**Background**

We are a small robotics firm supplying police and fire search teams. They need a hand-carried tracked reconnaissance robot to look under vehicles and into ducts and rooms before anyone enters. We expect to build 50 a year. Our shop mills, turns, welds and assembles electronics; nearby suppliers cast, mould, forge, print, cut sheet and gears, heat-treat, coat and make circuit boards.

**Goals**

- Send wide-angle video, at least 130 degrees, and sound to our hand console, in the dark too.
- Reach 0.8 m/s on level ground.
- Carry 0.5 kg on top, also up a 30 degree slope.
- Climb a 100 mm kerb, and clear 15 mm stones.
- Run two hours at a mean draw of 25 W.
- Stop within 0.5 s of losing the radio link.

**Constraints**

- Mass: 3.0 kg without payload.
- Size with moving parts stowed: 280 mm long, 250 mm wide and 120 mm high, or 350 mm high with antennas.
- Antennas: two of our 235 mm whips with SMA plugs, one for commands and one for video.
- Supply: 11.1 V nominal, charged by our 12.6 V chargers with their 5.5 x 2.1 mm plug.
- Sealing: IP65. It works in rain, mud and dust.
- Shock: it must survive driving off a 180 mm stair. It is set down by hand, never thrown.
- Service: teams change tracks themselves. Everything else comes back to us.
- Cost: 2,800 euros for parts and labour per robot, and no more than 8,000 euros for tooling in all.

## Design

**What the slope, the kerb and the stair ask**

My estimate of the finished mass is 3.44 kg, already over the limit, so I size for that plus the 0.5 kg payload: 3.94 kg, or 38.7 N.

On 30 degrees the weight pulls back with 19.3 N. The band's neutral line runs 47 mm from the axle, so that is 19.3 x 0.047 / 2 = 0.45 N m per track, before rolling losses.

The stair sets the strength. I estimate 415 N on one wheel at landing, about eleven times the laden weight; this is still to be tested.

The kerb decides the layout. With an axle 52 mm up, a wheel can't roll onto a 100 mm step. Larger end wheels would break the 120 mm height limit. So I add a pair of swinging arms, flippers, that lift first the nose and then the tail.

**Flippers on the idle axle**

I drive the tracks from the front wheels. The rear wheels only idle, so one shaft can pass through them and carry both flippers. Separate flippers would need a fourth motor, and mass is already short.

The axles are 148 mm apart and each flipper reaches 163 mm. Pointing straight down, they raise the tail by 163 - 52 = 111 mm. Lifting the nose takes 38.7 x 0.074 = 2.9 N m; lifting the tail takes at most 19.3 x 0.163 = 3.15 N m.

Each flipper's root lies in the rear wheel's dish, and an 18 mm joggle carries it out past the rim. It then passes 7.5 mm outside the track and stows forward, adding nothing to the length. It is 3 mm 6061-T6 sheet, laser cut and bent. Straight on the shaft's 7 mm hexagon, whose corners are turned to 7.7 mm, one flipper taking 5.5 N m would see 5500 / (6 x 1.1) / (1.66 x 3) = 167 MPa on its flats and about twice that at the corners, so a steel hub spreads the torque to a 13 mm hexagon.

**Three motors across a narrow hull**

A track motor with gearbox and encoder is 77 mm long. Two end to end need 154 mm, and the hull has 104 mm inside. I lay them across it, one above the other and facing opposite ways. Their axes are 29.1 mm apart in height, which leaves 1.1 mm between 28 mm cases. The flipper motor lies low at the rear, and the battery fits between front and rear motors.

A spur stage of 24 to 36 teeth, module 1, joins each motor to its axle. It gives the 30 mm offset that this stacking needs, and lets the axle's own bearings take the landing. All three drives share the motor, the pinion and the tooth counts, which serves the cost aim.

- **Tracks:** a 0.5 N m gearbox gives 0.5 x 1.5 x 0.95 = 0.71 N m against 0.45. The remaining 0.26 covers rolling losses, which I estimate at 0.13. Speed is 197 rpm.
- **Flippers:** a 2.5 N m gearbox gives 3.56 N m against 3.15.

A plain motor of this diameter gives too little, so I pay for ironless rotors.

A blow on a flipper would go straight into its gearbox. I therefore squeeze the flipper gear between two bronze washers with a disc spring: 2 x 0.11 x 2300 N x 10.9 mm gives 5.5 N m before it slips. A magnet on the shaft and a sensor on the control board keep the true angle after a slip.

**The overhung wheel**

The wheel load acts 81 mm from the middle plane, outside both drive-shaft bearings. The outer one takes 415 x 42.2 / 21.2 = 826 N, so I use a 6900, with a static rating of 1270 N. In the idler, the outer 688 takes about 390 N of its 650 N. The bearing housings reach into the wheels' dishes, which keeps this overhang short.

The shafts are 420 stainless with 600 MPa yield. At the drive shaft's hexagon, counted as a 6.95 mm round with its M4 hole, bending is 415 x 7.5 / 29.3 = 106 MPa.

**Tracks without a tensioner**

A linked track would have many pins for mud to wear. I choose an endless moulded rubber band, stretched on by 1.6%. At 22 N per 1% this gives 35 N in each run. Inner teeth mesh with serrations on the wheels, so drive doesn't depend on friction, and a V rib guides the band.

Peak torque of 2 N m pulls 2 / 0.047 = 43 N, which leaves (70 - 43) / 2 = 13.5 N in the slack run. With a band 0.5% long, only 2.5 N is left. That stays open: rubber relaxes, and losing a tenth of its pull would use this up. Before release I have to measure the relaxation, then mould the band shorter or lower the peak torque.

The track mould gets the tooling money. The wheels are therefore turned from PA6 and hobbed: 200 a year don't justify a second mould.

**A hull that water can't enter**

The hull is milled from 6061-T6, with half-round ends about the axles and 2.5 mm walls. An extrusion would suit its constant section, but 50 x 104 mm is only 5.2 m a year, for a die and much the same milling afterwards.

Both sides are open for the cutter and for assembly. Milled side plates close them, each on two dowels and 14 screws, over EPDM gaskets squeezed from 1 to 0.8 mm. The side and lid screws end in blind holes, so their threads can't leak inward. Lip seals close the four shaft openings. A port in the right plate lets me test each robot for leaks.

**Power, leads and camera**

Six 18650 cells give 11.1 V and 5 Ah: 55.5 Wh / 25 W = 2.2 hours. They lie low in a printed cradle, under a bent tray that carries the drive and control boards.

No lead crosses a joint or runs outside. All but the two antenna leads end in keyed plugs under the lid, and five clips keep leads off the gears. The nose holds a 150 degree lens, two infrared lamps and a microphone on one milled mount.

**Building and servicing it**

Windows, fittings, video transmitter and nose unit go into the hull first. Each side is built on the bench with its shafts and drives, then slid in: left first, since it brings the cross shaft, then right. Battery, tray and boards follow through the lid opening.

The wheels go on next, and the tracks are walked over their rims as V-belts are. The flippers come after the tracks, so a team changing a track removes one screw, a cap and a flipper on that side. Shaft seals change from outside with the wheel off. Changing the battery means lifting the tray, which is a workshop job.

**Against the brief**

The model that follows doesn't yet limit its speed on steep descents or hold its tracks there, as link loss asks. Its release waits for both, for the other open points and for the buyer's answers.

- Size: met; 252 x 220 x 104 mm stowed against 280 x 250 x 120, 312 mm high with antennas against 350.
- Mass: missed; about 3.44 kg against 3.0. The metal hull and flipper drive are the price of stiffness and the kerb. I see no cheap way to save 0.44 kg, so I ask the buyer: may the robot weigh 3.44 kg, or should it give up the 100 mm kerb to shed the flippers and their drive? These weigh about 0.56 kg by the model's volumes and the motor's listed weight (gear motor 0.21, shaft 0.12, the rest 0.23), but the idlers would then need stub axles, so the 3.0 kg would have to be checked again.
- Speed: met by calculation at the nominal 11.1 V; 20.6 rad/s x 47 mm = 0.97 m/s against 0.8, which it keeps down to about 9.2 V.
- Slope with payload: torque is enough; grip is to be tested, and must reach 0.58. The lid still needs a fixing for the payload.
- Kerb: reach and torque are enough; to be tested.
- Ground clearance: met; 17.5 mm under the side plates against 15.
- Run time: 2.2 hours by calculation on a full pack; to be tested, since a diode in the charge path leaves the pack a little short of full. Two hours need 90% of its charge; if it gets less, a MOSFET must replace the diode.
- Supply, charger plug and antennas: met; 11.1 V pack, 5.5 x 2.1 mm socket for 12.6 V, two 235 mm SMA whips.
- Video, sound and darkness: the lens gives 150 degrees; picture corners, sound and lamp range are to be tested.
- Link loss: set to 0.3 s, after which the track motors are shorted to brake; to be tested. Missed at full speed down 30 degrees: stopping in the 0.2 s left takes 3.94 x 0.97 / 0.2 = 19.1 N and the weight adds 19.3 N. That is 38.4 N from tracks pressed down with 33.5 N, more grip than I count on. The speed that still stops in time there has to be worked out from a grip test, and the controller must then keep to it.
- IP65: to be tested.
- Stair: bearings are within their ratings on my estimate; to be tested. A fall from a table would exceed them.
- Track change by the team: to be tested.
- Cost and tooling: not costed; quotes have to be checked against 2,800 and 8,000 euros before release. Shared drives, bent sheet and a single mould serve both aims.

One more weak spot: there is no holding brake. With its track motors only shorted, the robot could creep on a slope. The controller must therefore drive each track motor to a standstill and hold its encoder's position there, link or no link; this isn't in the model yet. Holding takes 0.45 of the 0.71 N m per track on 30 degrees, and some run time; motor heat while holding is to be tested. Switched off, or with an empty battery, the robot can still roll down a slope. I ask the buyer whether it may; if not, each track drive needs a spring-applied brake.

design.py (build123d, millimetres) builds the pieces and their assembly, and ends with product, the parts list, where each made piece names the folder of its shop programs. Its other words: bodies: what moves as one, the first standing still; joins: how the copies of a body hold; joints: a tree, each at 0 in the pose drawn; flexible: thin and springy; couples: gears, screws, belts and cables; rolls: how it runs on the floor; cables: drawn only; order: each copy with the way it comes from, and how far; show: about six seconds of the product at work; along: threaded on before the wire is fixed; in_place: wound, tied or threaded where it sits; yearly: how many are made in a year; spec: the ratings, loads, sizes and flows of such a product; drives: what moves each axis; tools: tool points with their payload. Part 1 of 3:

FILE: design.py
"""Small tracked reconnaissance robot: two driven rubber tracks, and a pair of flippers on the rear axle.

X points to the nose, Y to the robot's left. A size that ends in _Y is measured outward from the middle plane.
Pieces that sit on an axle are built with their Z along it, pointing outward.
"""
import math

from build123d import *


RIGHT, LEFT = -1, 1
ON_BASE = (Align.CENTER, Align.CENTER, Align.MIN)
LEAD = 0.4  # lead-in chamfer of bores, spigots and shaft ends
PITCH = {2: 0.4, 2.5: 0.45, 3: 0.5, 4: 0.7, 5: 0.8}  # ISO 261 coarse threads
CLEAR = {2: 2.4, 2.5: 2.9, 3: 3.4, 4: 4.5}  # ISO 273 clearance holes
SUNK_HEAD = 2.24  # ISO 10642 head, in thread diameters


def polar(radius, angle):
    return radius * math.cos(math.radians(angle)), radius * math.sin(math.radians(angle))


# Running gear
WHEELBASE, TRACK_Y = 148, 81
AXLE_X = WHEELBASE / 2
WHEEL_R, WHEEL_W = 45, 36
WHEEL_Y = TRACK_Y - WHEEL_W / 2
DISH_R, DISH_OUT, WEB = 34.5, 15, 12
DISH_IN = WHEEL_W - DISH_OUT - WEB
WEB_Y = WHEEL_Y + DISH_IN + WEB  # outer face of the spokes
RIM_EDGE, TREAD_EDGE = 0.6, 2
SERRATIONS, SERRATION_MODULE, SERRATION_SHIFT = 110, 0.8, 0.25
GROOVE_TOP, GROOVE_FLOOR, GROOVE_DEPTH = 12, 8, 5
SLOTS, SLOT_R, SLOT_W, SLOT_ARC = 8, 39.2, 4.4, 30
SLOT_DEPTH = 11.5
SPOKES, SPOKE_T, SPOKE_FROM, SPOKE_TO = 10, 3, 12.5, 34
SPOKE_LINE = [(10, 2), (22, -4), (36, 6)]  # radius and angle of three points on a spoke's middle
SPOKE_FILLET = 2.1  # round window corners
WHEEL_HEX, WHEEL_HEX_CORNER, WHEEL_BORE = 19, 2.1, 18.4  # the hexagon drives the wheel however the nylon swells; its bore before milling
WHEEL_TURN = {(1, RIGHT): 29, (1, LEFT): 15, (-1, RIGHT): 35, (-1, LEFT): 8}
TRACK_W, BELT, BELT_EDGE, SEAM_W, SEAM_H = 37, 4, 1, 0.8, 0.2
# The band is plain rubber of 80 Shore A, 22 N for each 1%. It is drawn as moulded, 1.5 too small in radius: the wheels stretch it by 1.6% to 35 N in each run,
# 24 to 46 at a tolerance of 0.5%. Its teeth then have the serrations' pitch, and wet or dry they pull 48 N before a run goes slack, against a peak of 44
TRACK_BITE = 1.5
BAND_R, BAND_MIDDLE = WHEEL_R - TRACK_BITE, 2.2  # its inside, and from there to the line that keeps its length as it bends
TEETH, TOOTH_BASE, TOOTH_TIP, TOOTH_H, TOOTH_W = 220, 1.6, 0.6, 1.3, 32
RIB_BASE, RIB_TIP, RIB_H = 11, 8, 3.5  # guide rib
LUGS, LUG_H, LUG_OFFSET = 40, 3, 5
LUG_BASE, LUG_TOP = (5, 20), (3, 15)
AXLE_Z = WHEEL_R + BELT + LUG_H

# Flippers
FLIPPER_T, FLIPPER_L, FLIPPER_W, FLIPPER_TIP = 3, 163, 38, 15
FLIPPER_Y, JOGGLE, JOGGLE_X, JOGGLE_ANGLE = 89, 18, 20.5, 55
JOGGLE_R = 8  # the least that 6061-T6 bends to
FLIPPER_HEX, FLIPPER_HEX_PLAY = 13, 0.1  # broached
CAP_D, CAP_T, CAP_HOLLOW_D, CAP_HOLLOW = 23, 3, 10, 0.8

# Hull
HULL_R, WALL, PLATE_Y = 34, 2.5, 52
GASKET, GASKET_GAP, GASKET_PLAY = 1, 0.8, 0.4  # free, squeezed by 20%, and room to bulge
ROOM_R, ROOM_X, CEILING = 6.5, 102, 29  # inside corners, flats behind nose and tail, underside of the deck
SCREW_R, SCREW_PITCH, BOSS_R, SIDE_THREAD = 28.5, 34, 3.2, 6
SIDE_SCREWS = [(x, up * SCREW_R) for x in (-SCREW_PITCH, 0, SCREW_PITCH) for up in (-1, 1)]
SIDE_SCREWS += [(end * (AXLE_X + polar(SCREW_R, a)[0]), polar(SCREW_R, a)[1]) for end in (-1, 1) for a in (-90, -45, 45, 90)]
DOWEL_D, DOWEL_SLIP, DOWEL_SLOT, DOWEL_L, DOWEL_IN, DOWEL_X = 2.5, 2.53, 3.1, 8, 5, 105
DOWELS = [(-DOWEL_X, 0), (DOWEL_X, 0)]
LEDGE = BOSS_R - SCREW_R  # top of the thick floor
SHOULDER, RAIL = 21, 25  # undersides of the rear shoulder and of the rails for the lid's screws
OPENING, LOBE_Y = (124, 93), 43.5  # lobes in its long sides keep the upper side screws blind
NOSE_X, NOSE_W = 105, 37
FITTING_X, ANTENNA_Y, SMALL_FITTING_Y, NOTCH_L = -90, 21, 37, 8
SMA, BUTTON, SMALL, CHARGE = (6.35, 0.706), (8, 0.75), (5, 0.8), (8, 1)  # threads: 1/4-36 UNS, M8 x 0.75, M5, M8 x 1
ANTENNA_SEAT, BUTTON_SEAT, SMALL_SEAT = 25, 26.5, 27.5
# y, width of the notch, height of its floor, thread
FITTINGS = [(side * ANTENNA_Y, 15, ANTENNA_SEAT, SMA) for side in (RIGHT, LEFT)] + [(0, 11, BUTTON_SEAT, BUTTON)]
FITTINGS += [(side * SMALL_FITTING_Y, 11, SMALL_SEAT, SMALL) for side in (RIGHT, LEFT)]
CHARGE_X, CHARGE_Y, CHARGE_SPOT = -107, -30, 18  # charge socket in the tail
EDGE_BREAK = 0.3  # on the rims of notches, nose flat, spot face, rebate and opening, and on the lid's edges; they are drawn square
BUNG_EYE, BUNG_TAB, BUNG_PRESS = 0.8, 8, 0.4

# Side plates
PLATE_R, PLATE_T, PLATE_EDGE = 34.5, 5, 0.5
PANEL_R, PANEL_DEPTH, PANEL_CORNER, PAD_R = 31.5, 2.5, 3.2, 4.5
HOUSING_D, HOUSING_Y, HOUSING_HOLE = 27, 69.5, 17  # bearing housings
PINION_PAD_R = 10.5  # behind the wheel
PORT = (-7, -22)

# Lid
LID_L, LID_T, LID_CORNER, LID_PLAY = 144, 2.5, 1, 0.2
REBATE, REBATE_L = HULL_R - LID_T, LID_L + 2 * LID_PLAY
CROWN, CROWN_CORNER, CROWN_H, CROWN_DRAFT, CROWN_EDGE, CROWN_FOOT = (121, 89), 12, 8, 27, 4, 3
LID_ROOM, LID_ROOM_H = (110, 78), 8.5
CORD, CORD_GROOVE, CORD_DEPTH, CORD_OUT = 1.5, 2, 1.15, 2.2  # the cord is squeezed by 23% and fills 77% of its groove
LID_SCREW_X, LID_SCREW_Y = 68, 42.5
LID_THREAD = 4.2  # blind, so that no water gets in along the screws
LID_SCREWS = [(end * LID_SCREW_X, k * LID_SCREW_Y) for end in (-1, 1) for k in (-1, 0, 1)]

# Antennas, from their seats up
SOCKET_HEX, SOCKET_H, SOCKET_UP, SOCKET_DOWN = 10, 2.5, 6, 9
BOOT_D, BOOT_H = 10, 4
BOOT_BORE, BOOT_SQUEEZE = 6, 0.5  # as moulded: the thread stretches it by 6%
NUT_Z = SOCKET_H + BOOT_H
NUT_D, NUT_H, STEM_D, STEM_H = 12, 8, 9, 45
WHIP_D, WHIP_TIP, WHIP_TAPER, ANTENNA_H = 11.5, 5.5, 135, 235
SLEEVE_T, SLEEVE_L = 0.6, 38

# Bearings and seals: bore, outside, width, outside of the inner ring
HULL_BEARING = (10, 22, 6, 13.8)  # 6900-2RS
CARRIER_BEARING = (10, 19, 5, 12.9)  # 6800-2Z
IDLER_BEARING = (8, 16, 5, 10.6)  # 688-2RS
PINION_BEARING = (8, 12, 3.5, 9.1)  # MR128-2Z
SEAL = (10, 19, 5)
# Only one ring of each bearing is pressed: the one that turns against the load.
HULL_SEAT, CARRIER_SEAT = HULL_BEARING[1] + 0.01, CARRIER_BEARING[1] + 0.01  # H7: these bearings are pressed on their shafts first, and slide in
IDLER_SEAT = IDLER_BEARING[1] - 0.015  # N7
PINION_SEAT = PINION_BEARING[1] + 0.2  # bedded in retaining compound, which sets with the bearing in line with the gearbox's shaft
END_PLAY = 0.3  # in each stack between two bearings, so that screwing it together doesn't load them
PINION_RELIEF_D, PINION_RELIEF = 10.5, 0.3  # under the pinion bearing's inner ring
HULL_BEARING_Y = 57
LAND_D, LAND_Y = 9.95, HULL_BEARING_Y + HULL_BEARING[2] + 0.5  # a bearing passes clear over the land that the seal runs on

# Gear motors and spur stages, alike for all three drives
MOTOR_D, MOTOR_L, ENCODER_D, ENCODER_L = 28, 42, 25, 8
TRACK_GEARBOX_L, FLIPPER_GEARBOX_L = 27, 33
MOTOR_BOSS, MOTOR_PCD, MOTOR_THREAD = (16, 2), 22, 5
MOTOR_SHAFT, MOTOR_SHAFT_L, MOTOR_FLAT = 6, 16, 2.5
MODULE, PINION_TEETH, GEAR_TEETH, BACKLASH = 1, 24, 36, 0.06
MOTOR_ANGLE = 209
MOTOR_AT = polar(MODULE * (PINION_TEETH + GEAR_TEETH) / 2, MOTOR_ANGLE)
CARRIER_Y, CARRIER_T, CARRIER_BOSS_D, CARRIER_BOSS_H, CARRIER_HOLE = 35, 4, 24, 6, 16.5
POST_D, POST_THREAD = 7, 7.5
SPIGOT_D, SPIGOT_H, SPIGOT_EDGE, SPIGOT_PLAY = 5.5, 1.5, 0.3, 0.04
POST_RING, POST_RING_GAP = (3, 1), 0.8  # an O-ring on each spigot seals its screw, squeezed by 20%
SPIGOT_SEAT = SPIGOT_H + POST_RING_GAP
POSTS = [polar(23.3, 0), polar(23.3, -67.5), (-43.2, -6)]
WIDE_SEAT = 5.8  # the middle post's seat is so wide, and the far post's so long, that the posts' distances may scatter by 0.15
CARRIER_BACK = [(27.5, 4, 4), (27.5, -3, 4), (15, -15, 6), (12.5, -26, 4), (5, -26, 3), (2, -22, 4), (-11, -22, 4), (-17, -28.5, 6),
                (-40.2, -28.5, 9), (-40.2, -13.5, 4), (-47.5, -9, 4), (-47.5, -0.6, 4)]  # x, y, corner radius
CARRIER_OUTLINE = [*CARRIER_BACK, (-14, -0.6, 4), (-8, 13, 8), (8, 13, 8)]
FLIPPER_CARRIER_OUTLINE = [*CARRIER_BACK, (-13, -0.6, 3), (-7, -12, 8), (7, -12, 8), (16, 4, 3)]  # open round the clutch's nut
PINION_Y, PINION_HUB_D, PINION_HUB_L, PINION_FACE, PINION_L = 39.5, 14, 6, 11.5, 15.7
PINION_JOURNAL_D, PINION_COLLAR_D = 7.98, 9
GEAR_Y, GEAR_L, GEAR_FACE, GEAR_HUB_D, GEAR_NOSE_D, GEAR_NOSE = CARRIER_Y + CARRIER_BOSS_H + END_PLAY, 13, (4.5, 9.5), 16, 12, 0.5
KEY_W, KEY_L, KEY_IN_SHAFT, KEY_IN_HUB = 3, 10, 1.8, 1.4  # DIN 6885 A 3 x 3 x 10
KEY_Y = GEAR_Y + GEAR_L / 2
DRIVES = [(AXLE_X, RIGHT, 0), (AXLE_X, LEFT, 0), (-AXLE_X, LEFT, 180)]  # right track, left track, flippers: axle, side, turn of the carrier

# Slip clutch of the flippers: a disc spring squeezes the gear between two greased bronze washers. Pressed 0.3 it gives 2300 N, and at a friction of 0.11
# the gear slips at 5.5 N m, which is 3.7 N m on the gearbox. The nut is set to that torque and locked with threadlocker
CLUTCH_Y, CLUTCH_THREAD, CLUTCH_THREAD_L, CLUTCH_PLAY, CLUTCH_FLATS = 37, (16, 1), 5, 0.04, 14
CLUTCH_GEAR_Y, CLUTCH_GEAR_T, CLUTCH_FLANGE_D, CLUTCH_FLANGE = PINION_Y + PINION_HUB_L, 4, 28, 1.6
FRICTION_D, FRICTION_T, PRESSURE_D, PRESSURE_T, SLEEVE_PLAY = 27, 0.5, 32, 2, 0.2
DISC_SPRING, DISC_CONE, DISC_SQUEEZE = (16.3, 31.5, 1.75), 0.7, 0.3  # DIN 2093 A: bore, outside, thickness
CLUTCH_NUT_D, CLUTCH_NUT_T, CLUTCH_NUT_SLOT = 20, 3, (2, 1.2)
PRESSURE_Y = CLUTCH_GEAR_Y - FRICTION_T - PRESSURE_T
CLUTCH_NUT_Y = PRESSURE_Y - (DISC_SPRING[2] + DISC_CONE - DISC_SQUEEZE)
MAGNET = (12.1, 20, 5)  # on the flipper shaft, behind the clutch: a Hall sensor reads the flippers' true angle from it

# Shafts and hubs
SHAFT_D, COLLAR_D, CROSS_SHAFT_D, JOURNAL_D = 10, 13, 12, 7.98  # the idlers' bearings slide on their journals
HEX, HEX_PLAY, HEX_TIP_D, END_THREAD = 7, 0.05, 7.7, 10.5
HUB_FLANGE_D, HUB_FLANGE, HUB_D, HUB_PRESS, HUB_PILOT = 24, 1.5, 20.8, 0.1, 3
HUB_L = HUB_FLANGE + WEB
HUB_Y = WEB_Y - HUB_L
CIRCLIP_D, CIRCLIP_T, CIRCLIP_GROOVE_D, CIRCLIP_GROOVE, CIRCLIP_EDGE = 19, 1.2, 18, 1.3, 1.5  # DIN 471
CIRCLIP_BACK, CIRCLIP_LUG, CIRCLIP_LUG_W, CIRCLIP_GAP, CIRCLIP_HOLE = 2.5, 3.9, 4, 3.6, 2
IDLER_HUB_L = HUB_L + CIRCLIP_GROOVE + CIRCLIP_EDGE
IDLER_SHOULDER_D, IDLER_SPACER_D, IDLER_COLLAR_D, RING_NOSE = 14, 10.4, 13.6, 0.5  # the collar centres the spacer, and its noses touch the inner rings only
IDLER_SPACER_L = HUB_L - 2 * IDLER_BEARING[2]
FLIPPER_HUB_D, FLIPPER_HUB_NECK = 20, IDLER_HUB_L - HUB_L + RING_NOSE
DRIVE_SHAFT_Y = GEAR_Y - CARRIER_BEARING[2]
DRIVE_END_Y, FLIPPER_END_Y = WEB_Y - 1, FLIPPER_Y + FLIPPER_T - 1

# Nose: places are (y, z) from the lens
WINDOW_T, WINDOW_PLAY, CAMERA_WINDOW_D, CAMERA_HOLE = 1.5, 0.4, 16.6, 14.5
LAMP_WINDOW_D, LAMP_HOLE, LAMP_FLANGE_D, LAMP_SEAT = 6.6, 5.1, 6, 13
LAMPS = [(side * 13.5, 4) for side in (RIGHT, LEFT)]
NOSE_SCREWS = [(side * 13.5, -5.5) for side in (RIGHT, LEFT)]
MIC, MIC_D, MIC_H, MIC_PORT, MIC_BORE, MIC_LEADS = (22, 0), 6, 2.7, 2.5, 6.1, 4
MOUNT_Y, MOUNT_H, MOUNT_T, MOUNT_CORNER = (-18.5, 26.5), 20, 20, 3
MOUNT_BLOCK_Y, MOUNT_BLOCK = 12, 10  # only the block round the lens has the mount's whole depth
MOUNT_STEP_Y, MOUNT_STEP = 18, MOUNT_T - MIC_H - 1  # the microphone's pins stand free behind a step
LENS, LENS_HEAD_D, LENS_HEAD, LENS_SEAT, LENS_L = (12, 0.5), 14, 4, 4, 16  # S-mount M12 x 0.5
BACK_FOCUS, SENSOR_H = 4, 0.8  # 20 from the lens's front to the sensor, and 0.7 each way to focus
CAMERA_BOARD, CAMERA_SCREW_Y, CAMERA_SOCKET, CAMERA_SOCKET_Z, PCB = (23, 20), 9, (7, 5, 3), 3, 1.6

# Battery, tray and boards; heights from the axles
CELL_D, PACK, PACK_EDGE, BAY = 18.4, (57, 68, 38), 2, (63, 73)
CRADLE_H, CRADLE_W, CRADLE_PLAY, PACK_PLAY = 23.5, 60, 0.2, 0.3
PAD, PAD_T, PAD_GAP = (40, 60), 2, 1.4
FLOOR = WALL - HULL_R
PACK_Z = FLOOR + PAD_GAP
TRAY_Z = PACK_Z + PACK[2] + PAD_GAP
TRAY_T, TRAY_R, TRAY_X, TRAY_Y, LEG_L, FOOT_Y = 1.2, 1.2, (-60, 31), 35, 48, 46
TRAY_TOP_Y, TRAY_CORNER = 33, 2
FOOT_SCREWS, FOOT_THREAD, FOOT_SLOT = [(x, y) for x in (-14, 14) for y in (-42, 42)], 5.5, 4
FOOT_NOTCH = (12, 2 * (FOOT_Y - LOBE_Y + 0.5))  # lets the feet pass the opening's middle lobes
CLIP, CLIP_WALL, CLIP_MOUTH = (6, 12, 5), 1, 0.8
CLIP_X, PANEL_CLIP_Y, VIDEO_CLIP_Y = (AXLE_X + LID_SCREW_X) / 2, -12, 14
STANDOFF_D, STANDOFF_H = 4.2, 5
BOARD_Z = TRAY_Z + STANDOFF_H
BOARD_W, BOARD_HOLE, BOARD_HOLE_Y, BOARD_HOLE_IN, BOARD_CORNER = 72, 2.7, 27, 5, 2
DRIVE_BOARD_X, DRIVE_BOARD_L, CONTROL_BOARD_X, CONTROL_BOARD_L = 3.5, 55, -43, 34
VIDEO, VIDEO_Y, THERMAL_PAD = (36, 20, 6), -4, 0.5  # the transmitter lies on the flat inside the tail, so no lead ties the tray down
VIDEO_COAX, VIDEO_COAX_Z, VIDEO_SOCKET, VIDEO_SOCKET_AT = (3.5, 5), -4, (7, 3.5, 3), (9, 5)  # MMCX at its left end, JST GH on its face
# Plugs on the boards: x and y from the board's middle, and turn
POWER_PLUGS = {"left motor": (21, -18, 90), "flipper motor": (21, 0, 90), "right motor": (21, 18, 90), "charge": (-21, -17, 90)}
BATTERY_AT = (-21, 17, 90)
SIGNAL_PLUGS = {"right encoder": (0, 31.5, 0), "left encoder": (0, -31.5, 0), "flipper encoder": (0, -25, 0), "camera": (13, 16.5, 90),
                "lamps": (13, -16.5, 90), "video": (-13, 16.5, 90), "panel": (-13, -16.5, 90)}
DRIVE_LINK, CONTROL_LINK = (-23.5, 0, 90), (13, 0, 90)
COAX_END, HALL_SENSOR = (-13.5, -6.5), (-13.5, 3)  # the radio's U.FL socket, and the sensor of the flippers' angle
POWER_PLUG, SIGNAL_PLUG, LINK_PLUG = (7.9, 8.5, 16.5), (9.9, 4.5, 8), (17.9, 5, 8.7)  # JST VH 2, PH 4 and PHD 16, mated
# Only leads with the same pin-out share a plug: PH (pitch 2) for the encoders, and another pitch for each other kind.
VIDEO_PLUG, LAMP_PLUG, PANEL_PLUG = (12.5, 3.8, 8.1), (7.5, 3.5, 5.6), (6.8, 3.2, 5.5)  # JST EH 4 (2.5), JST ZH 4 (1.5) and PicoBlade 4 (1.25), mated
ENCODERS, VIDEO_LEADS = [f"{name} encoder" for name in ("right", "left", "flipper")], ["camera", "video"]
POWER_PINS, POWER_PIN_HOLE = [(-1.98, 0.55), (1.98, 0.55)], 1.7
BATTERY_PLUG, BATTERY_PINS, BATTERY_PIN_HOLE = (10.2, 5.2, 16.5), [(-2.5, 0), (2.5, 0)], 1.8  # XT30, mated


def board_holes(length):
    return [(end * (length / 2 - BOARD_HOLE_IN), side * BOARD_HOLE_Y) for end in (-1, 1) for side in (RIGHT, LEFT)]


STANDOFFS = [(x0 + x, y) for x0, length in ((DRIVE_BOARD_X, DRIVE_BOARD_L), (CONTROL_BOARD_X, CONTROL_BOARD_L)) for x, y in board_holes(length)]


# Features that several pieces share

def broken(points):
    """The corners (r, z) of a turned outline; a third number chamfers that corner."""
    corners = []
    for before, point, after in zip([points[-1], *points], points, [*points[1:], points[0]]):
        here = Vector(*point[:2])
        if len(point) == 2:
            corners.append(point)
        else:
            corners += [tuple(here + (Vector(*other[:2]) - here).normalized() * point[2])[:2] for other in (before, after)]
    return corners


def half_section(points):
    """The sketch that is revolved about Z."""
    with BuildSketch(Plane.XZ) as sketch:
        with BuildLine():
            Polyline(*broken(points), close=True)
        make_face()
    return sketch.sketch


def ring(bore, outside, length, edge=LEAD):
    return [(bore / 2, 0, edge), (outside / 2, 0, edge), (outside / 2, length, edge), (bore / 2, length, edge)]


def drill_point(d):
    return d / 2 / math.tan(math.radians(70))


def tap_drill_depth(d, depth):
    return depth + 2 * PITCH[d]


def blind_thread(d, depth):
    """A tapped hole that goes down from its mouth, with the tap drill's end."""
    core, floor = d - PITCH[d], -tap_drill_depth(d, depth)
    with BuildPart() as hole:
        revolve(half_section([(0, 0), (d / 2, 0), (d / 2, -depth), (core / 2, -depth), (core / 2, floor), (0, floor - drill_point(core))]), Axis.Z)
    return hole.part


def sunk_hole(d, depth):
    """A clearance hole for a countersunk screw, going down from its mouth."""
    head, hole_r = SUNK_HEAD * d / 2, CLEAR[d] / 2
    with BuildPart() as hole:
        revolve(half_section([(0, 0), (head, 0), (hole_r, hole_r - head), (hole_r, -depth), (0, -depth)]), Axis.Z)
    return hole.part


def with_round_corners(sketch, radius):
    """What a cutter of that radius reaches of a pocket."""
    with BuildSketch() as pocket:
        add(sketch)
        offset(amount=-radius)
        offset(amount=radius)
    return pocket.sketch


def toothed(module, teeth, backlash, shift):
    """A spur gear's outline, 20 degrees, with a tooth on +X. Each involute flank is drawn as an arc."""
    pitch = module * teeth / 2
    base, root, tip = pitch * math.cos(math.radians(20)), pitch - (1.25 - shift) * module, pitch + (1 + shift) * module
    thinning = backlash - 2 * shift * module * math.tan(math.radians(20))

    def involute(r):
        angle = math.acos(min(base / r, 1))
        return math.degrees(math.tan(angle) - angle)

    def flank(r, middle, way):
        return polar(r, middle + way * (90 / teeth - math.degrees(thinning / 2 / pitch) + involute(pitch) - involute(r)))

    edges = []
    for k in range(teeth):
        middle, following = 360 * k / teeth, 360 * (k + 1) / teeth
        edges += [Edge.make_three_point_arc(*[flank(r, middle, way) for r in (root, pitch, tip)]) for way in (-1, 1)]
        edges.append(Edge.make_three_point_arc(flank(tip, middle, -1), polar(tip, middle), flank(tip, middle, 1)))
        edges.append(Edge.make_line(flank(root, middle, 1), flank(root, following, -1)))
    return Face(Wire(edges))


def tooth_gaps(module, teeth, backlash=0, shift=0):
    """What the hob takes out of a blank."""
    with BuildSketch() as gaps:
        Circle(module * (teeth / 2 + 2))
        add(toothed(module, teeth, backlash, shift), mode=Mode.SUBTRACT)
    return gaps.sketch


def hexagon(across_flats):
    with BuildSketch() as sketch:
        RegularPolygon(across_flats / 2, 6, major_radius=False)
    return sketch.sketch


def hexagon_flats(across_flats):
    """What the mill takes off round a hexagon."""
    with BuildSketch() as sketch:
        Circle(across_flats)
        add(hexagon(across_flats), mode=Mode.SUBTRACT)
    return sketch.sketch


def keyway_floor():
    return Plane((SHAFT_D / 2 - KEY_IN_SHAFT, 0, KEY_Y), x_dir=(0, 0, 1), z_dir=(1, 0, 0))


def keyway():
    with BuildSketch(keyway_floor()) as sketch:
        SlotOverall(KEY_L, KEY_W)
    return sketch.sketch


# Hull, side plates and lid

def side_outline(radius):
    with BuildSketch() as outline:
        SlotCenterToCenter(WHEELBASE, 2 * radius)
    return outline.sketch


def hull_room():
    """The room inside the hull, seen from the side."""
    with BuildSketch() as room:
        SlotCenterToCenter(WHEELBASE, 2 * (HULL_R - WALL))
        Rectangle(2 * ROOM_X, 2 * HULL_R, mode=Mode.INTERSECT)
        with Locations((0, HULL_R)):
            Rectangle(WHEELBASE, 2 * (HULL_R - CEILING), mode=Mode.SUBTRACT)
        with Locations((0, -HULL_R)):  # thick floor round the battery
            RectangleRounded(2 * (SCREW_PITCH + BOSS_R), 2 * (HULL_R + LEDGE), BOSS_R, mode=Mode.SUBTRACT)
        with Locations((-CLIP_X, HULL_R), (CLIP_X, HULL_R)):  # rails for the lid's screws
            RectangleRounded(AXLE_X - LID_SCREW_X + 2 * BOSS_R, 2 * (HULL_R - RAIL), BOSS_R, mode=Mode.SUBTRACT)
        with Locations((FITTING_X, HULL_R)):  # shoulder for the antenna sockets
            RectangleRounded(20, 2 * (HULL_R - SHOULDER), BOSS_R, mode=Mode.SUBTRACT)
        with Locations(*SIDE_SCREWS):
            Circle(BOSS_R, mode=Mode.SUBTRACT)
    return with_round_corners(room.sketch, ROOM_R)


def battery_bay():
    """A nest in the floor for the battery's cradle."""
    with BuildSketch() as bay:
        RectangleRounded(*BAY, ROOM_R)
    return bay.sketch


def lid_opening():
    with BuildSketch() as opening:
        Rectangle(*OPENING)
        with GridLocations(SCREW_PITCH, 2 * (LOBE_Y + BOSS_R), 3, 2):
            Circle(BOSS_R, mode=Mode.SUBTRACT)
    return with_round_corners(opening.sketch, ROOM_R)


def notch(y, width):
    with BuildSketch() as sketch:
        SlotCenterPoint((FITTING_X - NOTCH_L, y), (FITTING_X, y), width)
    return sketch.sketch


def make_hull():
    deck = Plane.XY.offset(HULL_R)
    nose = Plane.YZ.offset(NOSE_X)
    tail = Plane((CHARGE_X, CHARGE_Y, 0), z_dir=(-1, 0, 0))
    with BuildPart() as hull:
        with BuildSketch(Plane.XZ):
            add(side_outline(HULL_R))
            add(hull_room(), mode=Mode.SUBTRACT)
        extrude(amount=PLATE_Y, both=True)
        with BuildSketch(deck):  # rebate for the lid
            Rectangle(REBATE_L, 2 * PLATE_Y)
        extrude(amount=REBATE - HULL_R, mode=Mode.SUBTRACT)
        with BuildSketch(deck):
            add(lid_opening())
        extrude(amount=-HULL_R, mode=Mode.SUBTRACT)
        extrude(Pos(0, 0, FLOOR) * battery_bay(), -FLOOR, mode=Mode.SUBTRACT)
        with Locations(*[(x, y, REBATE) for x, y in LID_SCREWS]):  # blind, as they lie outside the lid's seal
            add(blind_thread(2.5, LID_THREAD), mode=Mode.SUBTRACT)
        with Locations(*[(x, y, LEDGE) for x, y in FOOT_SCREWS]):
            add(blind_thread(2.5, FOOT_THREAD), mode=Mode.SUBTRACT)
        for y, width, seat, thread in FITTINGS:  # notches in the rear shoulder, each with a tapped hole
            extrude(Pos(0, 0, seat) * notch(y, width), HULL_R - seat, mode=Mode.SUBTRACT)
            with Locations((FITTING_X, y, seat)):
                Hole(thread[0] / 2, 12)
        with BuildSketch(nose):
            Rectangle(NOSE_W, 2 * HULL_R)
        extrude(amount=HULL_R, mode=Mode.SUBTRACT)
        with Locations(nose):
            CounterBoreHole(CAMERA_HOLE / 2, (CAMERA_WINDOW_D + WINDOW_PLAY) / 2, WINDOW_T, 6)
            with Locations(*LAMPS):
                CounterBoreHole(LAMP_HOLE / 2, (LAMP_WINDOW_D + WINDOW_PLAY) / 2, WINDOW_T, 6)
            with Locations(*NOSE_SCREWS):
                add(sunk_hole(2.5, 6), mode=Mode.SUBTRACT)
            with Locations(MIC):
                Cylinder(MIC_PORT / 2, 12, mode=Mode.SUBTRACT)
        with Locations(tail):
            Cylinder(CHARGE_SPOT / 2, 2, align=ON_BASE, mode=Mode.SUBTRACT)
            Hole(CHARGE[0] / 2, 8)
        for side in (RIGHT, LEFT):
            with Locations(*[Plane((x, side * PLATE_Y, z), z_dir=(0, side, 0)) for x, z in SIDE_SCREWS]):
                add(blind_thread(2.5, SIDE_THREAD), mode=Mode.SUBTRACT)
            with Locations(*[Plane((end * DOWEL_X, side * PLATE_Y, 0), z_dir=(0, side, 0)) for end in (-1, 1)]):
                Hole(DOWEL_D / 2, DOWEL_IN)
    return hull.part


def post_places(side, posts=POSTS):
    """Where the motor carriers' posts stand on a side plate."""
    return [(x + way * u, way * v) for x, on, turn in DRIVES if on == side for way in [-1 if turn else 1] for u, v in posts]


def gasket_opening(side=RIGHT, play=0):
    """The inner edge of a side gasket, an even band with eyes round screws and dowels."""
    with BuildSketch() as opening:
        SlotCenterToCenter(WHEELBASE, 2 * (HULL_R - WALL - play))
        with Locations((0, -side * HULL_R)):
            Rectangle(WHEELBASE, 2 * (HULL_R - CEILING + play), mode=Mode.SUBTRACT)
        with Locations(*SIDE_SCREWS, *DOWELS):
            Circle(BOSS_R + play, mode=Mode.SUBTRACT)
    return with_round_corners(opening.sketch, 1)


def dowel_slot():
    with BuildSketch() as slot:
        with Locations(DOWELS[0]):
            SlotOverall(DOWEL_SLOT, DOWEL_SLIP)
    return slot.sketch


def spigot_seats(side):
    """The first post places a carrier, the far one clocks it in a slot that points at the first, and the middle one has room all round."""
    first, middle, far = POSTS
    with BuildSketch() as seats:
        with Locations(*post_places(side, [first])):
            Circle(SPIGOT_D / 2)
        with Locations(*post_places(side, [middle])):
            Circle(WIDE_SEAT / 2)
        with Locations(*post_places(side, [far])):
            SlotOverall(WIDE_SEAT, SPIGOT_D, rotation=math.degrees(math.atan2(first[1] - far[1], first[0] - far[0])))
    return seats.sketch


def plate_panel(side):
    """The sunk panel of a side plate, scalloped round its screws."""
    ribs = post_places(side, [(0.7 * u, 0.7 * v) for u, v in POSTS[:2]] + [(0.55 * MOTOR_AT[0], 0.55 * MOTOR_AT[1])])  # from the housing to the near pads
    with BuildSketch() as panel:
        SlotCenterToCenter(WHEELBASE, 2 * (PANEL_R - PANEL_CORNER))
        with Locations(*SIDE_SCREWS, *post_places(side), *ribs, *DOWELS, *[PORT] * (side == RIGHT)):
            Circle(PAD_R + PANEL_CORNER, mode=Mode.SUBTRACT)
        with Locations(*post_places(side, [MOTOR_AT])):
            Circle(PINION_PAD_R + PANEL_CORNER, mode=Mode.SUBTRACT)
        with Locations((-AXLE_X, 0), (AXLE_X, 0)):
            Circle(HOUSING_D / 2 + PANEL_CORNER, mode=Mode.SUBTRACT)
        offset(amount=PANEL_CORNER)
    return panel.sketch


HOUSING_H = HOUSING_Y - PLATE_Y
BEARING_FLOOR, SEAL_FLOOR = HULL_BEARING_Y + HULL_BEARING[2] - PLATE_Y, HOUSING_H - SEAL[2]
DOWEL_DEPTH = DOWEL_L - DOWEL_IN + 0.3


def side_plate(side):
    bearing, web, seal = HULL_SEAT / 2, HOUSING_HOLE / 2, SEAL[1] / 2
    with BuildPart() as seat:  # H7 for the bearing from inside; H8 for the seal from outside, where it is changed with only the wheel off
        revolve(half_section([(0, 0), (bearing + LEAD, 0), (bearing, LEAD), (bearing, BEARING_FLOOR), (web, BEARING_FLOOR), (web, SEAL_FLOOR), (seal, SEAL_FLOOR),
                              (seal, HOUSING_H - LEAD), (seal + LEAD, HOUSING_H), (0, HOUSING_H)]), Axis.Z)
    small, width = PINION_SEAT / 2, PINION_BEARING[2]
    with BuildPart() as pinion_seat:
        revolve(half_section([(0, 0), (small + LEAD, 0), (small, LEAD), (small, width), (PINION_RELIEF_D / 2, width), (PINION_RELIEF_D / 2, width + PINION_RELIEF),
                              (0, width + PINION_RELIEF)]), Axis.Z)
    with BuildPart() as plate:
        extrude(Pos(0, 0, GASKET_GAP) * side_outline(PLATE_R), PLATE_T - GASKET_GAP)
        chamfer(plate.edges().filter_by(Plane.XY), PLATE_EDGE)
        extrude(gasket_opening(side, GASKET_PLAY), GASKET_GAP, dir=(0, 0, 1))  # this field bears on the hull, and sets the gasket's squeeze
        with BuildSketch(Plane.XY.offset(PLATE_T)):
            add(plate_panel(side))
        extrude(amount=-PANEL_DEPTH, mode=Mode.SUBTRACT)
        with Locations((-AXLE_X, 0), (AXLE_X, 0)):
            Cylinder(HOUSING_D / 2, HOUSING_H, align=ON_BASE)
        chamfer(plate.edges().group_by(Axis.Z)[-1], PLATE_EDGE)
        with Locations((-AXLE_X, 0), (AXLE_X, 0)):
            add(seat.part, mode=Mode.SUBTRACT)
        with Locations(*[(x, y, PLATE_T) for x, y in SIDE_SCREWS + post_places(side)]):
            add(sunk_hole(2.5, PLATE_T), mode=Mode.SUBTRACT)
        extrude(spigot_seats(side), SPIGOT_SEAT, mode=Mode.SUBTRACT)
        with Locations(*post_places(side, [MOTOR_AT])):
            add(pinion_seat.part, mode=Mode.SUBTRACT)
        extrude(dowel_slot(), DOWEL_DEPTH, mode=Mode.SUBTRACT)
        with Locations(DOWELS[1]):
            Cylinder(DOWEL_SLIP / 2, DOWEL_DEPTH, align=ON_BASE, mode=Mode.SUBTRACT)
        if side == RIGHT:
            with Locations(PORT):
                Hole(3 / 2)
    return plate.part


def make_right_side_plate():
    return side_plate(RIGHT)


def make_left_side_plate():
    return side_plate(LEFT)


def make_side_gasket():
    with BuildPart() as gasket:
        with BuildSketch():
            add(side_outline(HULL_R))
            add(gasket_opening(), mode=Mode.SUBTRACT)
            with Locations((0, HULL_R)):
                Rectangle(REBATE_L, 2 * LID_T, mode=Mode.SUBTRACT)
            with Locations(*SIDE_SCREWS, *DOWELS):
                Circle(CLEAR[2.5] / 2, mode=Mode.SUBTRACT)
        extrude(amount=GASKET)
    return gasket.part


LID = (LID_L, 2 * (PLATE_Y - LID_PLAY))


def round_opening(out):
    """The hull's opening, moved outward."""
    with BuildSketch() as outline:
        RectangleRounded(OPENING[0] + 2 * out, OPENING[1] + 2 * out, ROOM_R + out)
    return outline.sketch


def cord_groove():
    with BuildSketch() as groove:
        add(round_opening(CORD_OUT + CORD_GROOVE / 2))
        add(round_opening(CORD_OUT - CORD_GROOVE / 2), mode=Mode.SUBTRACT)
    return groove.sketch


def make_lid():
    with BuildPart() as lid:
        with BuildSketch():
            RectangleRounded(*LID, LID_CORNER)
        extrude(amount=LID_T)
        with BuildSketch(Plane.XY.offset(LID_T)):
            RectangleRounded(*CROWN, CROWN_CORNER)
        extrude(amount=CROWN_H, taper=CROWN_DRAFT)
        fillet(lid.edges().group_by(Axis.Z)[-1], CROWN_EDGE)
        fillet(lid.faces().filter_by(Plane.XY).sort_by(Axis.Z)[1].inner_wires()[0].edges(), CROWN_FOOT)
        with BuildSketch():
            RectangleRounded(*LID_ROOM, ROOM_R)
        extrude(amount=LID_ROOM_H, mode=Mode.SUBTRACT)
        extrude(cord_groove(), CORD_DEPTH, mode=Mode.SUBTRACT)
        with Locations(*[(x, y, LID_T) for x, y in LID_SCREWS]):
            add(sunk_hole(2.5, LID_T), mode=Mode.SUBTRACT)
    return lid.part


# Wheels, tracks and flippers

def rim_slot():
    with BuildSketch() as slot:
        SlotArc(Edge.make_three_point_arc(*[polar(SLOT_R, k * SLOT_ARC / 2) for k in (-1, 0, 1)]), SLOT_W)
    return slot.sketch


def spoke_window():
    """The opening between two neighbouring spokes."""
    with BuildSketch() as window:
        with BuildLine():
            spokes = [ThreePointArc(*[polar(r, angle + turn) for r, angle in SPOKE_LINE]) for turn in (0, 360 / SPOKES)]
            Line(spokes[0] @ 0, spokes[1] @ 0)
            TangentArc(spokes[0] @ 1, spokes[1] @ 1, tangent=polar(1, SPOKE_LINE[-1][1] + 90))
        make_face()
        for spoke in spokes:
            SlotArc(spoke.edge(), SPOKE_T, mode=Mode.SUBTRACT)
        Circle(SPOKE_TO, mode=Mode.INTERSECT)
        Circle(SPOKE_FROM, mode=Mode.SUBTRACT)
    return with_round_corners(window.sketch, SPOKE_FILLET)


def wheel_hexagon():
    return with_round_corners(hexagon(WHEEL_HEX), WHEEL_HEX_CORNER)


WHEEL_SECTION = [(WHEEL_BORE / 2, DISH_IN), (DISH_R, DISH_IN), (DISH_R, 0, RIM_EDGE), (WHEEL_R, 0, TREAD_EDGE),
                 (WHEEL_R, (WHEEL_W - GROOVE_TOP) / 2), (WHEEL_R - GROOVE_DEPTH, (WHEEL_W - GROOVE_FLOOR) / 2),
                 (WHEEL_R - GROOVE_DEPTH, (WHEEL_W + GROOVE_FLOOR) / 2), (WHEEL_R, (WHEEL_W + GROOVE_TOP) / 2),
                 (WHEEL_R, WHEEL_W, TREAD_EDGE), (DISH_R, WHEEL_W, RIM_EDGE), (DISH_R, DISH_IN + WEB), (WHEEL_BORE / 2, DISH_IN + WEB)]


def make_wheel():
    with BuildPart() as wheel:
        revolve(half_section(WHEEL_SECTION), Axis.Z)
        extrude(wheel_hexagon(), WHEEL_W, dir=(0, 0, 1), mode=Mode.SUBTRACT)
        chamfer(wheel.faces().filter_by(Plane.XY).sort_by(Axis.Z)[1].inner_wires()[0].edges(), LEAD)
        with BuildSketch(Plane.XY.offset(DISH_IN)):
            with PolarLocations(0, SPOKES):
                add(spoke_window())
        extrude(amount=WEB, mode=Mode.SUBTRACT)
        with BuildSketch(Plane.XY, Plane.XY.offset(WHEEL_W - SLOT_DEPTH)):
            with PolarLocations(0, SLOTS):
                add(rim_slot())
        extrude(amount=SLOT_DEPTH, mode=Mode.SUBTRACT)
        extrude(tooth_gaps(SERRATION_MODULE, SERRATIONS, shift=SERRATION_SHIFT), WHEEL_W, dir=(0, 0, 1), mode=Mode.SUBTRACT)
    return wheel.part


def round_band(count, r):
    """Places evenly along the line of that radius, from the middle of the top run; Y points outward."""
    half, places = WHEELBASE + math.pi * r, []
    for k in range(count // 2):
        run = 2 * half * k / count
        wrap = min(max(run - AXLE_X, 0), math.pi * r)
        x = min(run, AXLE_X) - max(run - AXLE_X - wrap, 0)
        places.append(Pos(x, 0) * Rot(0, 0, -math.degrees(wrap / r)) * Pos(0, r))
    return places + [Rot(0, 0, 180) * place for place in places]


def make_track():
    """An elastic band. It is walked over the mounted wheels' rims as a V-belt is, which stretches it by 3.5%."""
    outer, edge, land, rib = WHEEL_R + BELT, TRACK_W / 2, TOOTH_W / 2 + 0.5, BAND_R - RIB_H
    side = [(rib, RIB_TIP / 2), (BAND_R, RIB_BASE / 2), (BAND_R, land), (WHEEL_R, edge), (outer, edge, BELT_EDGE), (outer, SEAM_W / 2)]
    band = half_section([*side, (outer + SEAM_H, 0), *[(r, -z, *corner) for r, z, *corner in side[::-1]]])
    with BuildPart() as lug:
        for height, size in ((-0.5, LUG_BASE), (LUG_H, LUG_TOP)):
            with BuildSketch(Plane.XY.offset(height)):
                Rectangle(*size)
        loft(ruled=True)
    with BuildPart() as tooth:
        with BuildSketch():
            with Locations((0, -BAND_MIDDLE)):
                Polygon((-TOOTH_BASE / 2, 0.1), (-TOOTH_TIP / 2, -TOOTH_H), (TOOTH_TIP / 2, -TOOTH_H), (TOOTH_BASE / 2, 0.1), align=None)
        extrude(amount=TOOTH_W / 2, both=True)
    with BuildPart() as track:
        for end in (-1, 1):
            start = band.moved(Location((end * AXLE_X, 0, 0), -90 * end))
            revolve(start, Axis((end * AXLE_X, 0, 0), (0, 0, 1)), 180)
            extrude(start, WHEELBASE, dir=(-end, 0, 0))
        with Locations(*[place * Pos(0, 0, LUG_OFFSET * (-1) ** k) * Rot(-90, 0, 0) for k, place in enumerate(round_band(LUGS, outer))]):  # right and left in turn
            add(lug.part)
        with Locations(*round_band(TEETH, BAND_R + BAND_MIDDLE)):
            add(tooth.part)
    return track.part


JOGGLE_END = JOGGLE_X + JOGGLE / math.tan(math.radians(JOGGLE_ANGLE))
TAPER_X = JOGGLE_END + JOGGLE_R * math.tan(math.radians(JOGGLE_ANGLE / 2)) + 1


def flipper_outline(longer=0):
    """Seen along the axle; the flat blank is longer by what the joggle takes up."""
    taper, tip, r = TAPER_X + longer, FLIPPER_L + longer - FLIPPER_TIP / 2, FLIPPER_W / 2
    slope = math.degrees(math.atan2(r, tip - taper) - math.asin(FLIPPER_TIP / 2 / math.hypot(r, tip - taper)))
    x, y = polar(FLIPPER_TIP / 2, 90 - slope)
    with BuildSketch() as outline:
        with BuildLine():
            ThreePointArc((0, r), (-r, 0), (0, -r))
            ThreePointArc((tip + x, y), (FLIPPER_L + longer, 0), (tip + x, -y))
            for way in (-1, 1):
                Polyline((0, way * r), (taper, way * r), (tip + x, way * y))
        make_face()
    return outline.sketch


def make_flipper():
    shift = FLIPPER_T * math.tan(math.radians(JOGGLE_ANGLE / 2))
    inside = [(-FLIPPER_W, 0), (JOGGLE_X, 0), (JOGGLE_END, JOGGLE), (FLIPPER_L + FLIPPER_T, JOGGLE)]
    with BuildPart() as flipper:
        with BuildSketch(Plane.XZ):
            with BuildLine():
                FilletPolyline(*inside, radius=(JOGGLE_R + FLIPPER_T, JOGGLE_R))
                FilletPolyline(*[(x - shift, z + FLIPPER_T) for x, z in inside], radius=(JOGGLE_R, JOGGLE_R + FLIPPER_T))
                for x, z in (inside[0], inside[-1]):
                    Line((x, z), (x - shift, z + FLIPPER_T))
            make_face()
        extrude(amount=FLIPPER_W, both=True)
        extrude(flipper_outline(), 2 * JOGGLE, dir=(0, 0, 1), mode=Mode.INTERSECT)
        extrude(hexagon(FLIPPER_HEX), FLIPPER_T, mode=Mode.SUBTRACT)
    return flipper.part


CAP_SECTION = [(CLEAR[4] / 2, 0), (CAP_D / 2, 0, LEAD), (CAP_D / 2, CAP_T, 0.8), (CAP_HOLLOW_D / 2, CAP_T), (CAP_HOLLOW_D / 2, CAP_T - CAP_HOLLOW), (CLEAR[4] / 2, CAP_T - CAP_HOLLOW)]


def make_hub_cap():
    """Only holds the hub on: its hexagon takes the torque. The screw is set with threadlocker."""
    with BuildPart() as cap:
        revolve(half_section(CAP_SECTION), Axis.Z)
    return cap.part


# Hubs, shafts and gears

HUB_HEX, HEX_DRILL = WHEEL_HEX + HUB_PRESS, HEX - 0.1
HUB_OUTSIDE = [(HUB_FLANGE_D / 2, 0, LEAD), (HUB_FLANGE_D / 2, HUB_FLANGE), (HUB_D / 2, HUB_FLANGE)]
DRIVE_HUB_SECTION = [*HUB_OUTSIDE, (HUB_D / 2, HUB_L, 1.2), (HEX_DRILL / 2, HUB_L), (HEX_DRILL / 2, HUB_PILOT, LEAD), (SHAFT_D / 2, HUB_PILOT), (SHAFT_D / 2, 0, LEAD)]
IDLER_SEAT_L = IDLER_BEARING[2]
OUTER_SEAT_FLOOR = HUB_L - IDLER_SEAT_L - END_PLAY  # the outer bearing is pressed up to the spacer, and stays clear of this floor
IDLER_HUB_SECTION = [*HUB_OUTSIDE, (HUB_D / 2, HUB_L - (HUB_D - CIRCLIP_D) / 2), (CIRCLIP_D / 2, HUB_L), (CIRCLIP_D / 2, IDLER_HUB_L, 0.3), (IDLER_SEAT / 2, IDLER_HUB_L, LEAD),
                     (IDLER_SEAT / 2, OUTER_SEAT_FLOOR), (IDLER_SHOULDER_D / 2, OUTER_SEAT_FLOOR), (IDLER_SHOULDER_D / 2, IDLER_SEAT_L), (IDLER_SEAT / 2, IDLER_SEAT_L), (IDLER_SEAT / 2, 0, LEAD)]
FLIPPER_SEAT = FLIPPER_Y - WEB_Y
FLIPPER_HUB_L = FLIPPER_SEAT + FLIPPER_T - 0.2
FLIPPER_SPIGOT_D = 14.4
FLIPPER_HUB_SECTION = [(HEX_DRILL / 2, 0), (IDLER_SPACER_D / 2, 0), (IDLER_SPACER_D / 2, RING_NOSE), (FLIPPER_SPIGOT_D / 2, RING_NOSE, 0.3), (FLIPPER_SPIGOT_D / 2, FLIPPER_HUB_NECK),
                       (FLIPPER_HUB_D / 2, FLIPPER_HUB_NECK, 0.3), (FLIPPER_HUB_D / 2, FLIPPER_SEAT, 0.3), (FLIPPER_SPIGOT_D / 2, FLIPPER_SEAT),
                       (FLIPPER_SPIGOT_D / 2, FLIPPER_HUB_L, LEAD), (HEX_DRILL / 2, FLIPPER_HUB_L)]
IDLER_SPACER_BORE = IDLER_BEARING[0] + 0.1
IDLER_SPACER_SECTION = [(IDLER_SPACER_BORE / 2, 0, 0.3), (IDLER_SPACER_D / 2, 0), (IDLER_SPACER_D / 2, RING_NOSE), (IDLER_COLLAR_D / 2, RING_NOSE, 0.2),
                        (IDLER_COLLAR_D / 2, IDLER_SPACER_L - RING_NOSE, 0.2), (IDLER_SPACER_D / 2, IDLER_SPACER_L - RING_NOSE), (IDLER_SPACER_D / 2, IDLER_SPACER_L),
                        (IDLER_SPACER_BORE / 2, IDLER_SPACER_L, 0.3)]


def make_drive_hub():
    """Its wheel is held between the flange and the hub cap."""
    with BuildPart() as hub:
        revolve(half_section(DRIVE_HUB_SECTION), Axis.Z)
        extrude(Pos(0, 0, HUB_FLANGE) * hexagon_flats(HUB_HEX), WEB, mode=Mode.SUBTRACT)
        extrude(hexagon(HEX), HUB_L, mode=Mode.SUBTRACT)
    return hub.part


def make_idler_hub():
    """Its wheel is held between the flange and a circlip."""
    with BuildPart() as hub:
        revolve(half_section(IDLER_HUB_SECTION), Axis.Z)
        extrude(Pos(0, 0, HUB_FLANGE) * hexagon_flats(HUB_HEX), WEB, mode=Mode.SUBTRACT)
        with BuildSketch(Plane.XY.offset(HUB_L)):
            Circle(HUB_D / 2)
            Circle(CIRCLIP_GROOVE_D / 2, mode=Mode.SUBTRACT)
        extrude(amount=CIRCLIP_GROOVE, mode=Mode.SUBTRACT)
    return hub.part


def make_flipper_hub():
    with BuildPart() as hub:
        revolve(half_section(FLIPPER_HUB_SECTION), Axis.Z)
        extrude(hexagon(HEX), FLIPPER_HUB_L, mode=Mode.SUBTRACT)
        extrude(Pos(0, 0, FLIPPER_SEAT) * hexagon_flats(FLIPPER_HEX - FLIPPER_HEX_PLAY), FLIPPER_T, mode=Mode.SUBTRACT)
    return hub.part


def make_idler_spacer():
    with BuildPart() as spacer:
        revolve(half_section(IDLER_SPACER_SECTION), Axis.Z)
    return spacer.part


# The shafts' Z is measured from the robot's middle plane. Their bar is sold quenched and tempered, 600 MPa yield.
# The 10 mm seats are ground to k5, the seals' lands to h11 without a lead, the idlers' journals to f7.
DRIVE_HEX_Y, FLIPPER_HEX_Y, COLLAR_Y = HUB_Y + HUB_PILOT, WEB_Y - 0.2, GEAR_Y + GEAR_L
SEAL_LAND = [(SHAFT_D / 2, LAND_Y), (LAND_D / 2, LAND_Y)]
DRIVE_SHAFT_SECTION = [(0, DRIVE_SHAFT_Y), (SHAFT_D / 2, DRIVE_SHAFT_Y, LEAD), (SHAFT_D / 2, COLLAR_Y), (COLLAR_D / 2, COLLAR_Y, 0.3),
                       (COLLAR_D / 2, HULL_BEARING_Y, 0.3), (SHAFT_D / 2, HULL_BEARING_Y), *SEAL_LAND, (LAND_D / 2, DRIVE_HEX_Y, LEAD), (HEX_TIP_D / 2, DRIVE_HEX_Y),
                       (HEX_TIP_D / 2, DRIVE_END_Y, 0.6), (0, DRIVE_END_Y)]

def flipper_shaft_end(shoulder):
    return [(CROSS_SHAFT_D / 2, shoulder, 0.3), (SHAFT_D / 2, shoulder), *SEAL_LAND, (LAND_D / 2, HUB_Y, 0.3), (JOURNAL_D / 2, HUB_Y), (JOURNAL_D / 2, FLIPPER_HEX_Y - LEAD),
            (HEX_TIP_D / 2, FLIPPER_HEX_Y), (HEX_TIP_D / 2, FLIPPER_END_Y, 0.6), (0, FLIPPER_END_Y)]


FLOATING_Y = HULL_BEARING_Y - END_PLAY  # the flipper shaft's right bearing
FLIPPER_SHAFT_SECTION = [(r, -z, *edge) for r, z, *edge in flipper_shaft_end(FLOATING_Y)[::-1]] + flipper_shaft_end(CLUTCH_Y)


def make_drive_shaft():
    with BuildPart() as shaft:
        revolve(half_section(DRIVE_SHAFT_SECTION), Axis.Z)
        extrude(keyway(), KEY_W, mode=Mode.SUBTRACT)
        extrude(Pos(0, 0, DRIVE_HEX_Y) * hexagon_flats(HEX - HEX_PLAY), WEB, mode=Mode.SUBTRACT)
        with Locations((0, 0, DRIVE_END_Y)):
            add(blind_thread(4, END_THREAD), mode=Mode.SUBTRACT)
    return shaft.part


def make_flipper_shaft():
    with BuildPart() as shaft:
        revolve(half_section(FLIPPER_SHAFT_SECTION), Axis.Z)
        extrude(keyway(), KEY_W, mode=Mode.SUBTRACT)
        for end in (Rot(0, 0, 0), Rot(180, 0, 0)):
            extrude(end * Pos(0, 0, FLIPPER_HEX_Y) * hexagon_flats(HEX - HEX_PLAY), WEB, mode=Mode.SUBTRACT)
            with Locations(end * Pos(0, 0, FLIPPER_END_Y)):
                add(blind_thread(4, END_THREAD), mode=Mode.SUBTRACT)
    return shaft.part


GEAR_R, PINION_R = MODULE * (GEAR_TEETH / 2 + 1), MODULE * (PINION_TEETH / 2 + 1)
GEAR_BORE, PINION_BORE, PINION_FLAT = SHAFT_D + 0.02, MOTOR_SHAFT + 0.02, MOTOR_FLAT + 0.02
PINION_HOLE, PINION_MOUTH, PINION_COLLAR = 2 * MOTOR_FLAT, 0.9, PLATE_Y - END_PLAY - PINION_Y
GEAR_SECTION = [(GEAR_BORE / 2, 0, 0.3), (GEAR_NOSE_D / 2, 0), (GEAR_NOSE_D / 2, GEAR_NOSE), (GEAR_HUB_D / 2, GEAR_NOSE, LEAD), (GEAR_HUB_D / 2, GEAR_FACE[0]),
                (GEAR_R, GEAR_FACE[0], LEAD), (GEAR_R, GEAR_FACE[1], LEAD), (GEAR_HUB_D / 2, GEAR_FACE[1]), (GEAR_HUB_D / 2, GEAR_L, LEAD), (GEAR_BORE / 2, GEAR_L, 0.3)]
PINION_SECTION = [(PINION_HOLE / 2, 0, PINION_MOUTH), (PINION_HUB_D / 2, 0, LEAD), (PINION_HUB_D / 2, PINION_HUB_L), (PINION_R, PINION_HUB_L, LEAD),
                  (PINION_R, PINION_FACE, LEAD), (PINION_COLLAR_D / 2, PINION_FACE), (PINION_COLLAR_D / 2, PINION_COLLAR), (PINION_JOURNAL_D / 2, PINION_COLLAR),
                  (PINION_JOURNAL_D / 2, PINION_L, 0.3), (PINION_HOLE / 2, PINION_L)]
SET_SCREW_Z, HUB_ROOT = 3.3, 0.6


def circles(part, d):
    return part.edges().filter_by(GeomType.CIRCLE).filter_by(lambda edge: edge.is_closed and abs(2 * edge.radius - d) < 0.005).sort_by(Axis.Z)


def hub_keyway():
    with BuildSketch() as sketch:
        Rectangle(SHAFT_D / 2 + KEY_IN_HUB, KEY_W + 0.02, align=(Align.MIN, Align.CENTER))
    return sketch.sketch


def make_gear():
    with BuildPart() as gear:
        revolve(half_section(GEAR_SECTION), Axis.Z)
        fillet(circles(gear, GEAR_HUB_D)[1:3], HUB_ROOT)
        extrude(tooth_gaps(MODULE, GEAR_TEETH, BACKLASH), GEAR_L, dir=(0, 0, 1), mode=Mode.SUBTRACT)
        extrude(hub_keyway(), GEAR_L, mode=Mode.SUBTRACT)
    return gear.part


def make_pinion():
    """The flat in its bore takes the torque. Its journal runs in the side plate, which takes three quarters of the teeth's force off the gearbox."""
    with BuildPart() as pinion:
        revolve(half_section(PINION_SECTION), Axis.Z)
        fillet(circles(pinion, PINION_HUB_D)[-1], HUB_ROOT)
        extrude(tooth_gaps(MODULE, PINION_TEETH, BACKLASH), PINION_L, dir=(0, 0, 1), mode=Mode.SUBTRACT)
        with BuildSketch():
            Circle(PINION_BORE / 2)
            split(bisect_by=Plane.YZ.offset(PINION_FLAT), keep=Keep.BOTTOM)
        extrude(amount=PINION_L, mode=Mode.SUBTRACT)
        with BuildSketch(Plane.YZ):
            with Locations((0, SET_SCREW_Z)):
                Circle(4 / 2)
        extrude(amount=PINION_HUB_D, mode=Mode.SUBTRACT)
    return pinion.part


CLUTCH_D, CLUTCH_L = CLUTCH_THREAD[0], HULL_BEARING_Y - CLUTCH_Y
CLUTCH_SLEEVE_D, CLUTCH_FLATS_L = CLUTCH_D - CLUTCH_PLAY, CLUTCH_GEAR_Y - CLUTCH_Y - 0.1
CLUTCH_FACE = CLUTCH_GEAR_Y + CLUTCH_GEAR_T + FRICTION_T - CLUTCH_Y
CLUTCH_HUB_SECTION = [(GEAR_BORE / 2, 0, 0.3), (CLUTCH_SLEEVE_D / 2, 0, 0.7), (CLUTCH_SLEEVE_D / 2, CLUTCH_FACE), (CLUTCH_FLANGE_D / 2, CLUTCH_FACE, 0.2),
                      (CLUTCH_FLANGE_D / 2, CLUTCH_FACE + CLUTCH_FLANGE, 0.2), (GEAR_HUB_D / 2, CLUTCH_FACE + CLUTCH_FLANGE), (GEAR_HUB_D / 2, CLUTCH_L - GEAR_NOSE, LEAD),
                      (GEAR_NOSE_D / 2, CLUTCH_L - GEAR_NOSE), (GEAR_NOSE_D / 2, CLUTCH_L), (GEAR_BORE / 2, CLUTCH_L, 0.3)]
CLUTCH_GEAR_SECTION = ring(CLUTCH_D, 2 * GEAR_R, CLUTCH_GEAR_T, 0.3)


def clutch_flats():
    """What the mill takes off the sleeve, on both sides of the keyway."""
    with BuildSketch() as flats:
        with GridLocations(0, CLUTCH_FLATS + CLUTCH_D, 1, 2):
            Rectangle(2 * CLUTCH_D, CLUTCH_D)
    return flats.sketch


def make_clutch_hub():
    """Keyed on the flipper shaft. Its flats turn the pressure plate, so that slipping doesn't turn the nut."""
    with BuildPart() as hub:
        revolve(half_section(CLUTCH_HUB_SECTION), Axis.Z)
        extrude(clutch_flats(), CLUTCH_FLATS_L, mode=Mode.SUBTRACT)
        extrude(hub_keyway(), CLUTCH_L, mode=Mode.SUBTRACT)
    return hub.part


def make_clutch_gear():
    with BuildPart() as gear:
        revolve(half_section(CLUTCH_GEAR_SECTION), Axis.Z)
        extrude(tooth_gaps(MODULE, GEAR_TEETH, BACKLASH), CLUTCH_GEAR_T, dir=(0, 0, 1), mode=Mode.SUBTRACT)
    return gear.part


def make_friction_washer():
    with BuildPart() as washer:
        with BuildSketch():
            Circle(FRICTION_D / 2)
            Circle((CLUTCH_D + SLEEVE_PLAY) / 2, mode=Mode.SUBTRACT)
        extrude(amount=FRICTION_T)
    return washer.part


def make_pressure_plate():
    with BuildSketch() as hole:
        Circle((CLUTCH_D + SLEEVE_PLAY) / 2)
        Rectangle(PRESSURE_D, CLUTCH_FLATS + SLEEVE_PLAY, mode=Mode.INTERSECT)
    with BuildPart() as plate:
        Cylinder(PRESSURE_D / 2, PRESSURE_T, align=ON_BASE)
        extrude(hole.sketch, PRESSURE_T, mode=Mode.SUBTRACT)
    return plate.part


POST_H = PLATE_Y - CARRIER_Y
MOTOR_SCREWS = [(MOTOR_AT[0] + x, MOTOR_AT[1] + y) for k in range(4) for x, y in [polar(MOTOR_PCD / 2, 45 + 90 * k)]]
MOTOR_BORE = MOTOR_BOSS[0] + 0.04


def carrier_outline(corners):
    with BuildSketch() as outline:
        with BuildLine():
            Polyline(*[corner[:2] for corner in corners], close=True)
        make_face()
        for x, y, radius in corners:
            fillet(outline.vertices().sort_by_distance((x, y, 0))[0], radius)
    return outline.sketch


def carrier(corners):
    """A plate on three posts that holds a gear motor at the gears' centre distance."""
    with BuildPart() as plate:
        extrude(carrier_outline(corners), CARRIER_T, dir=(0, 0, 1))
        with Locations(*POSTS):
            Cylinder(POST_D / 2, POST_H, align=ON_BASE)
            Cylinder((SPIGOT_D - SPIGOT_PLAY) / 2, POST_H + SPIGOT_H, align=ON_BASE)
        chamfer(plate.edges().group_by(Axis.Z)[-1], SPIGOT_EDGE)
        with Locations(MOTOR_AT):
            Hole(MOTOR_BORE / 2)
        chamfer(circles(plate, MOTOR_BORE)[0], LEAD)
        with Locations(*[(x, y, CARRIER_T) for x, y in MOTOR_SCREWS]):
            add(sunk_hole(3, CARRIER_T), mode=Mode.SUBTRACT)
        with Locations(*[(x, y, POST_H + SPIGOT_H) for x, y in POSTS]):
            add(blind_thread(2.5, POST_THREAD), mode=Mode.SUBTRACT)
    return plate.part
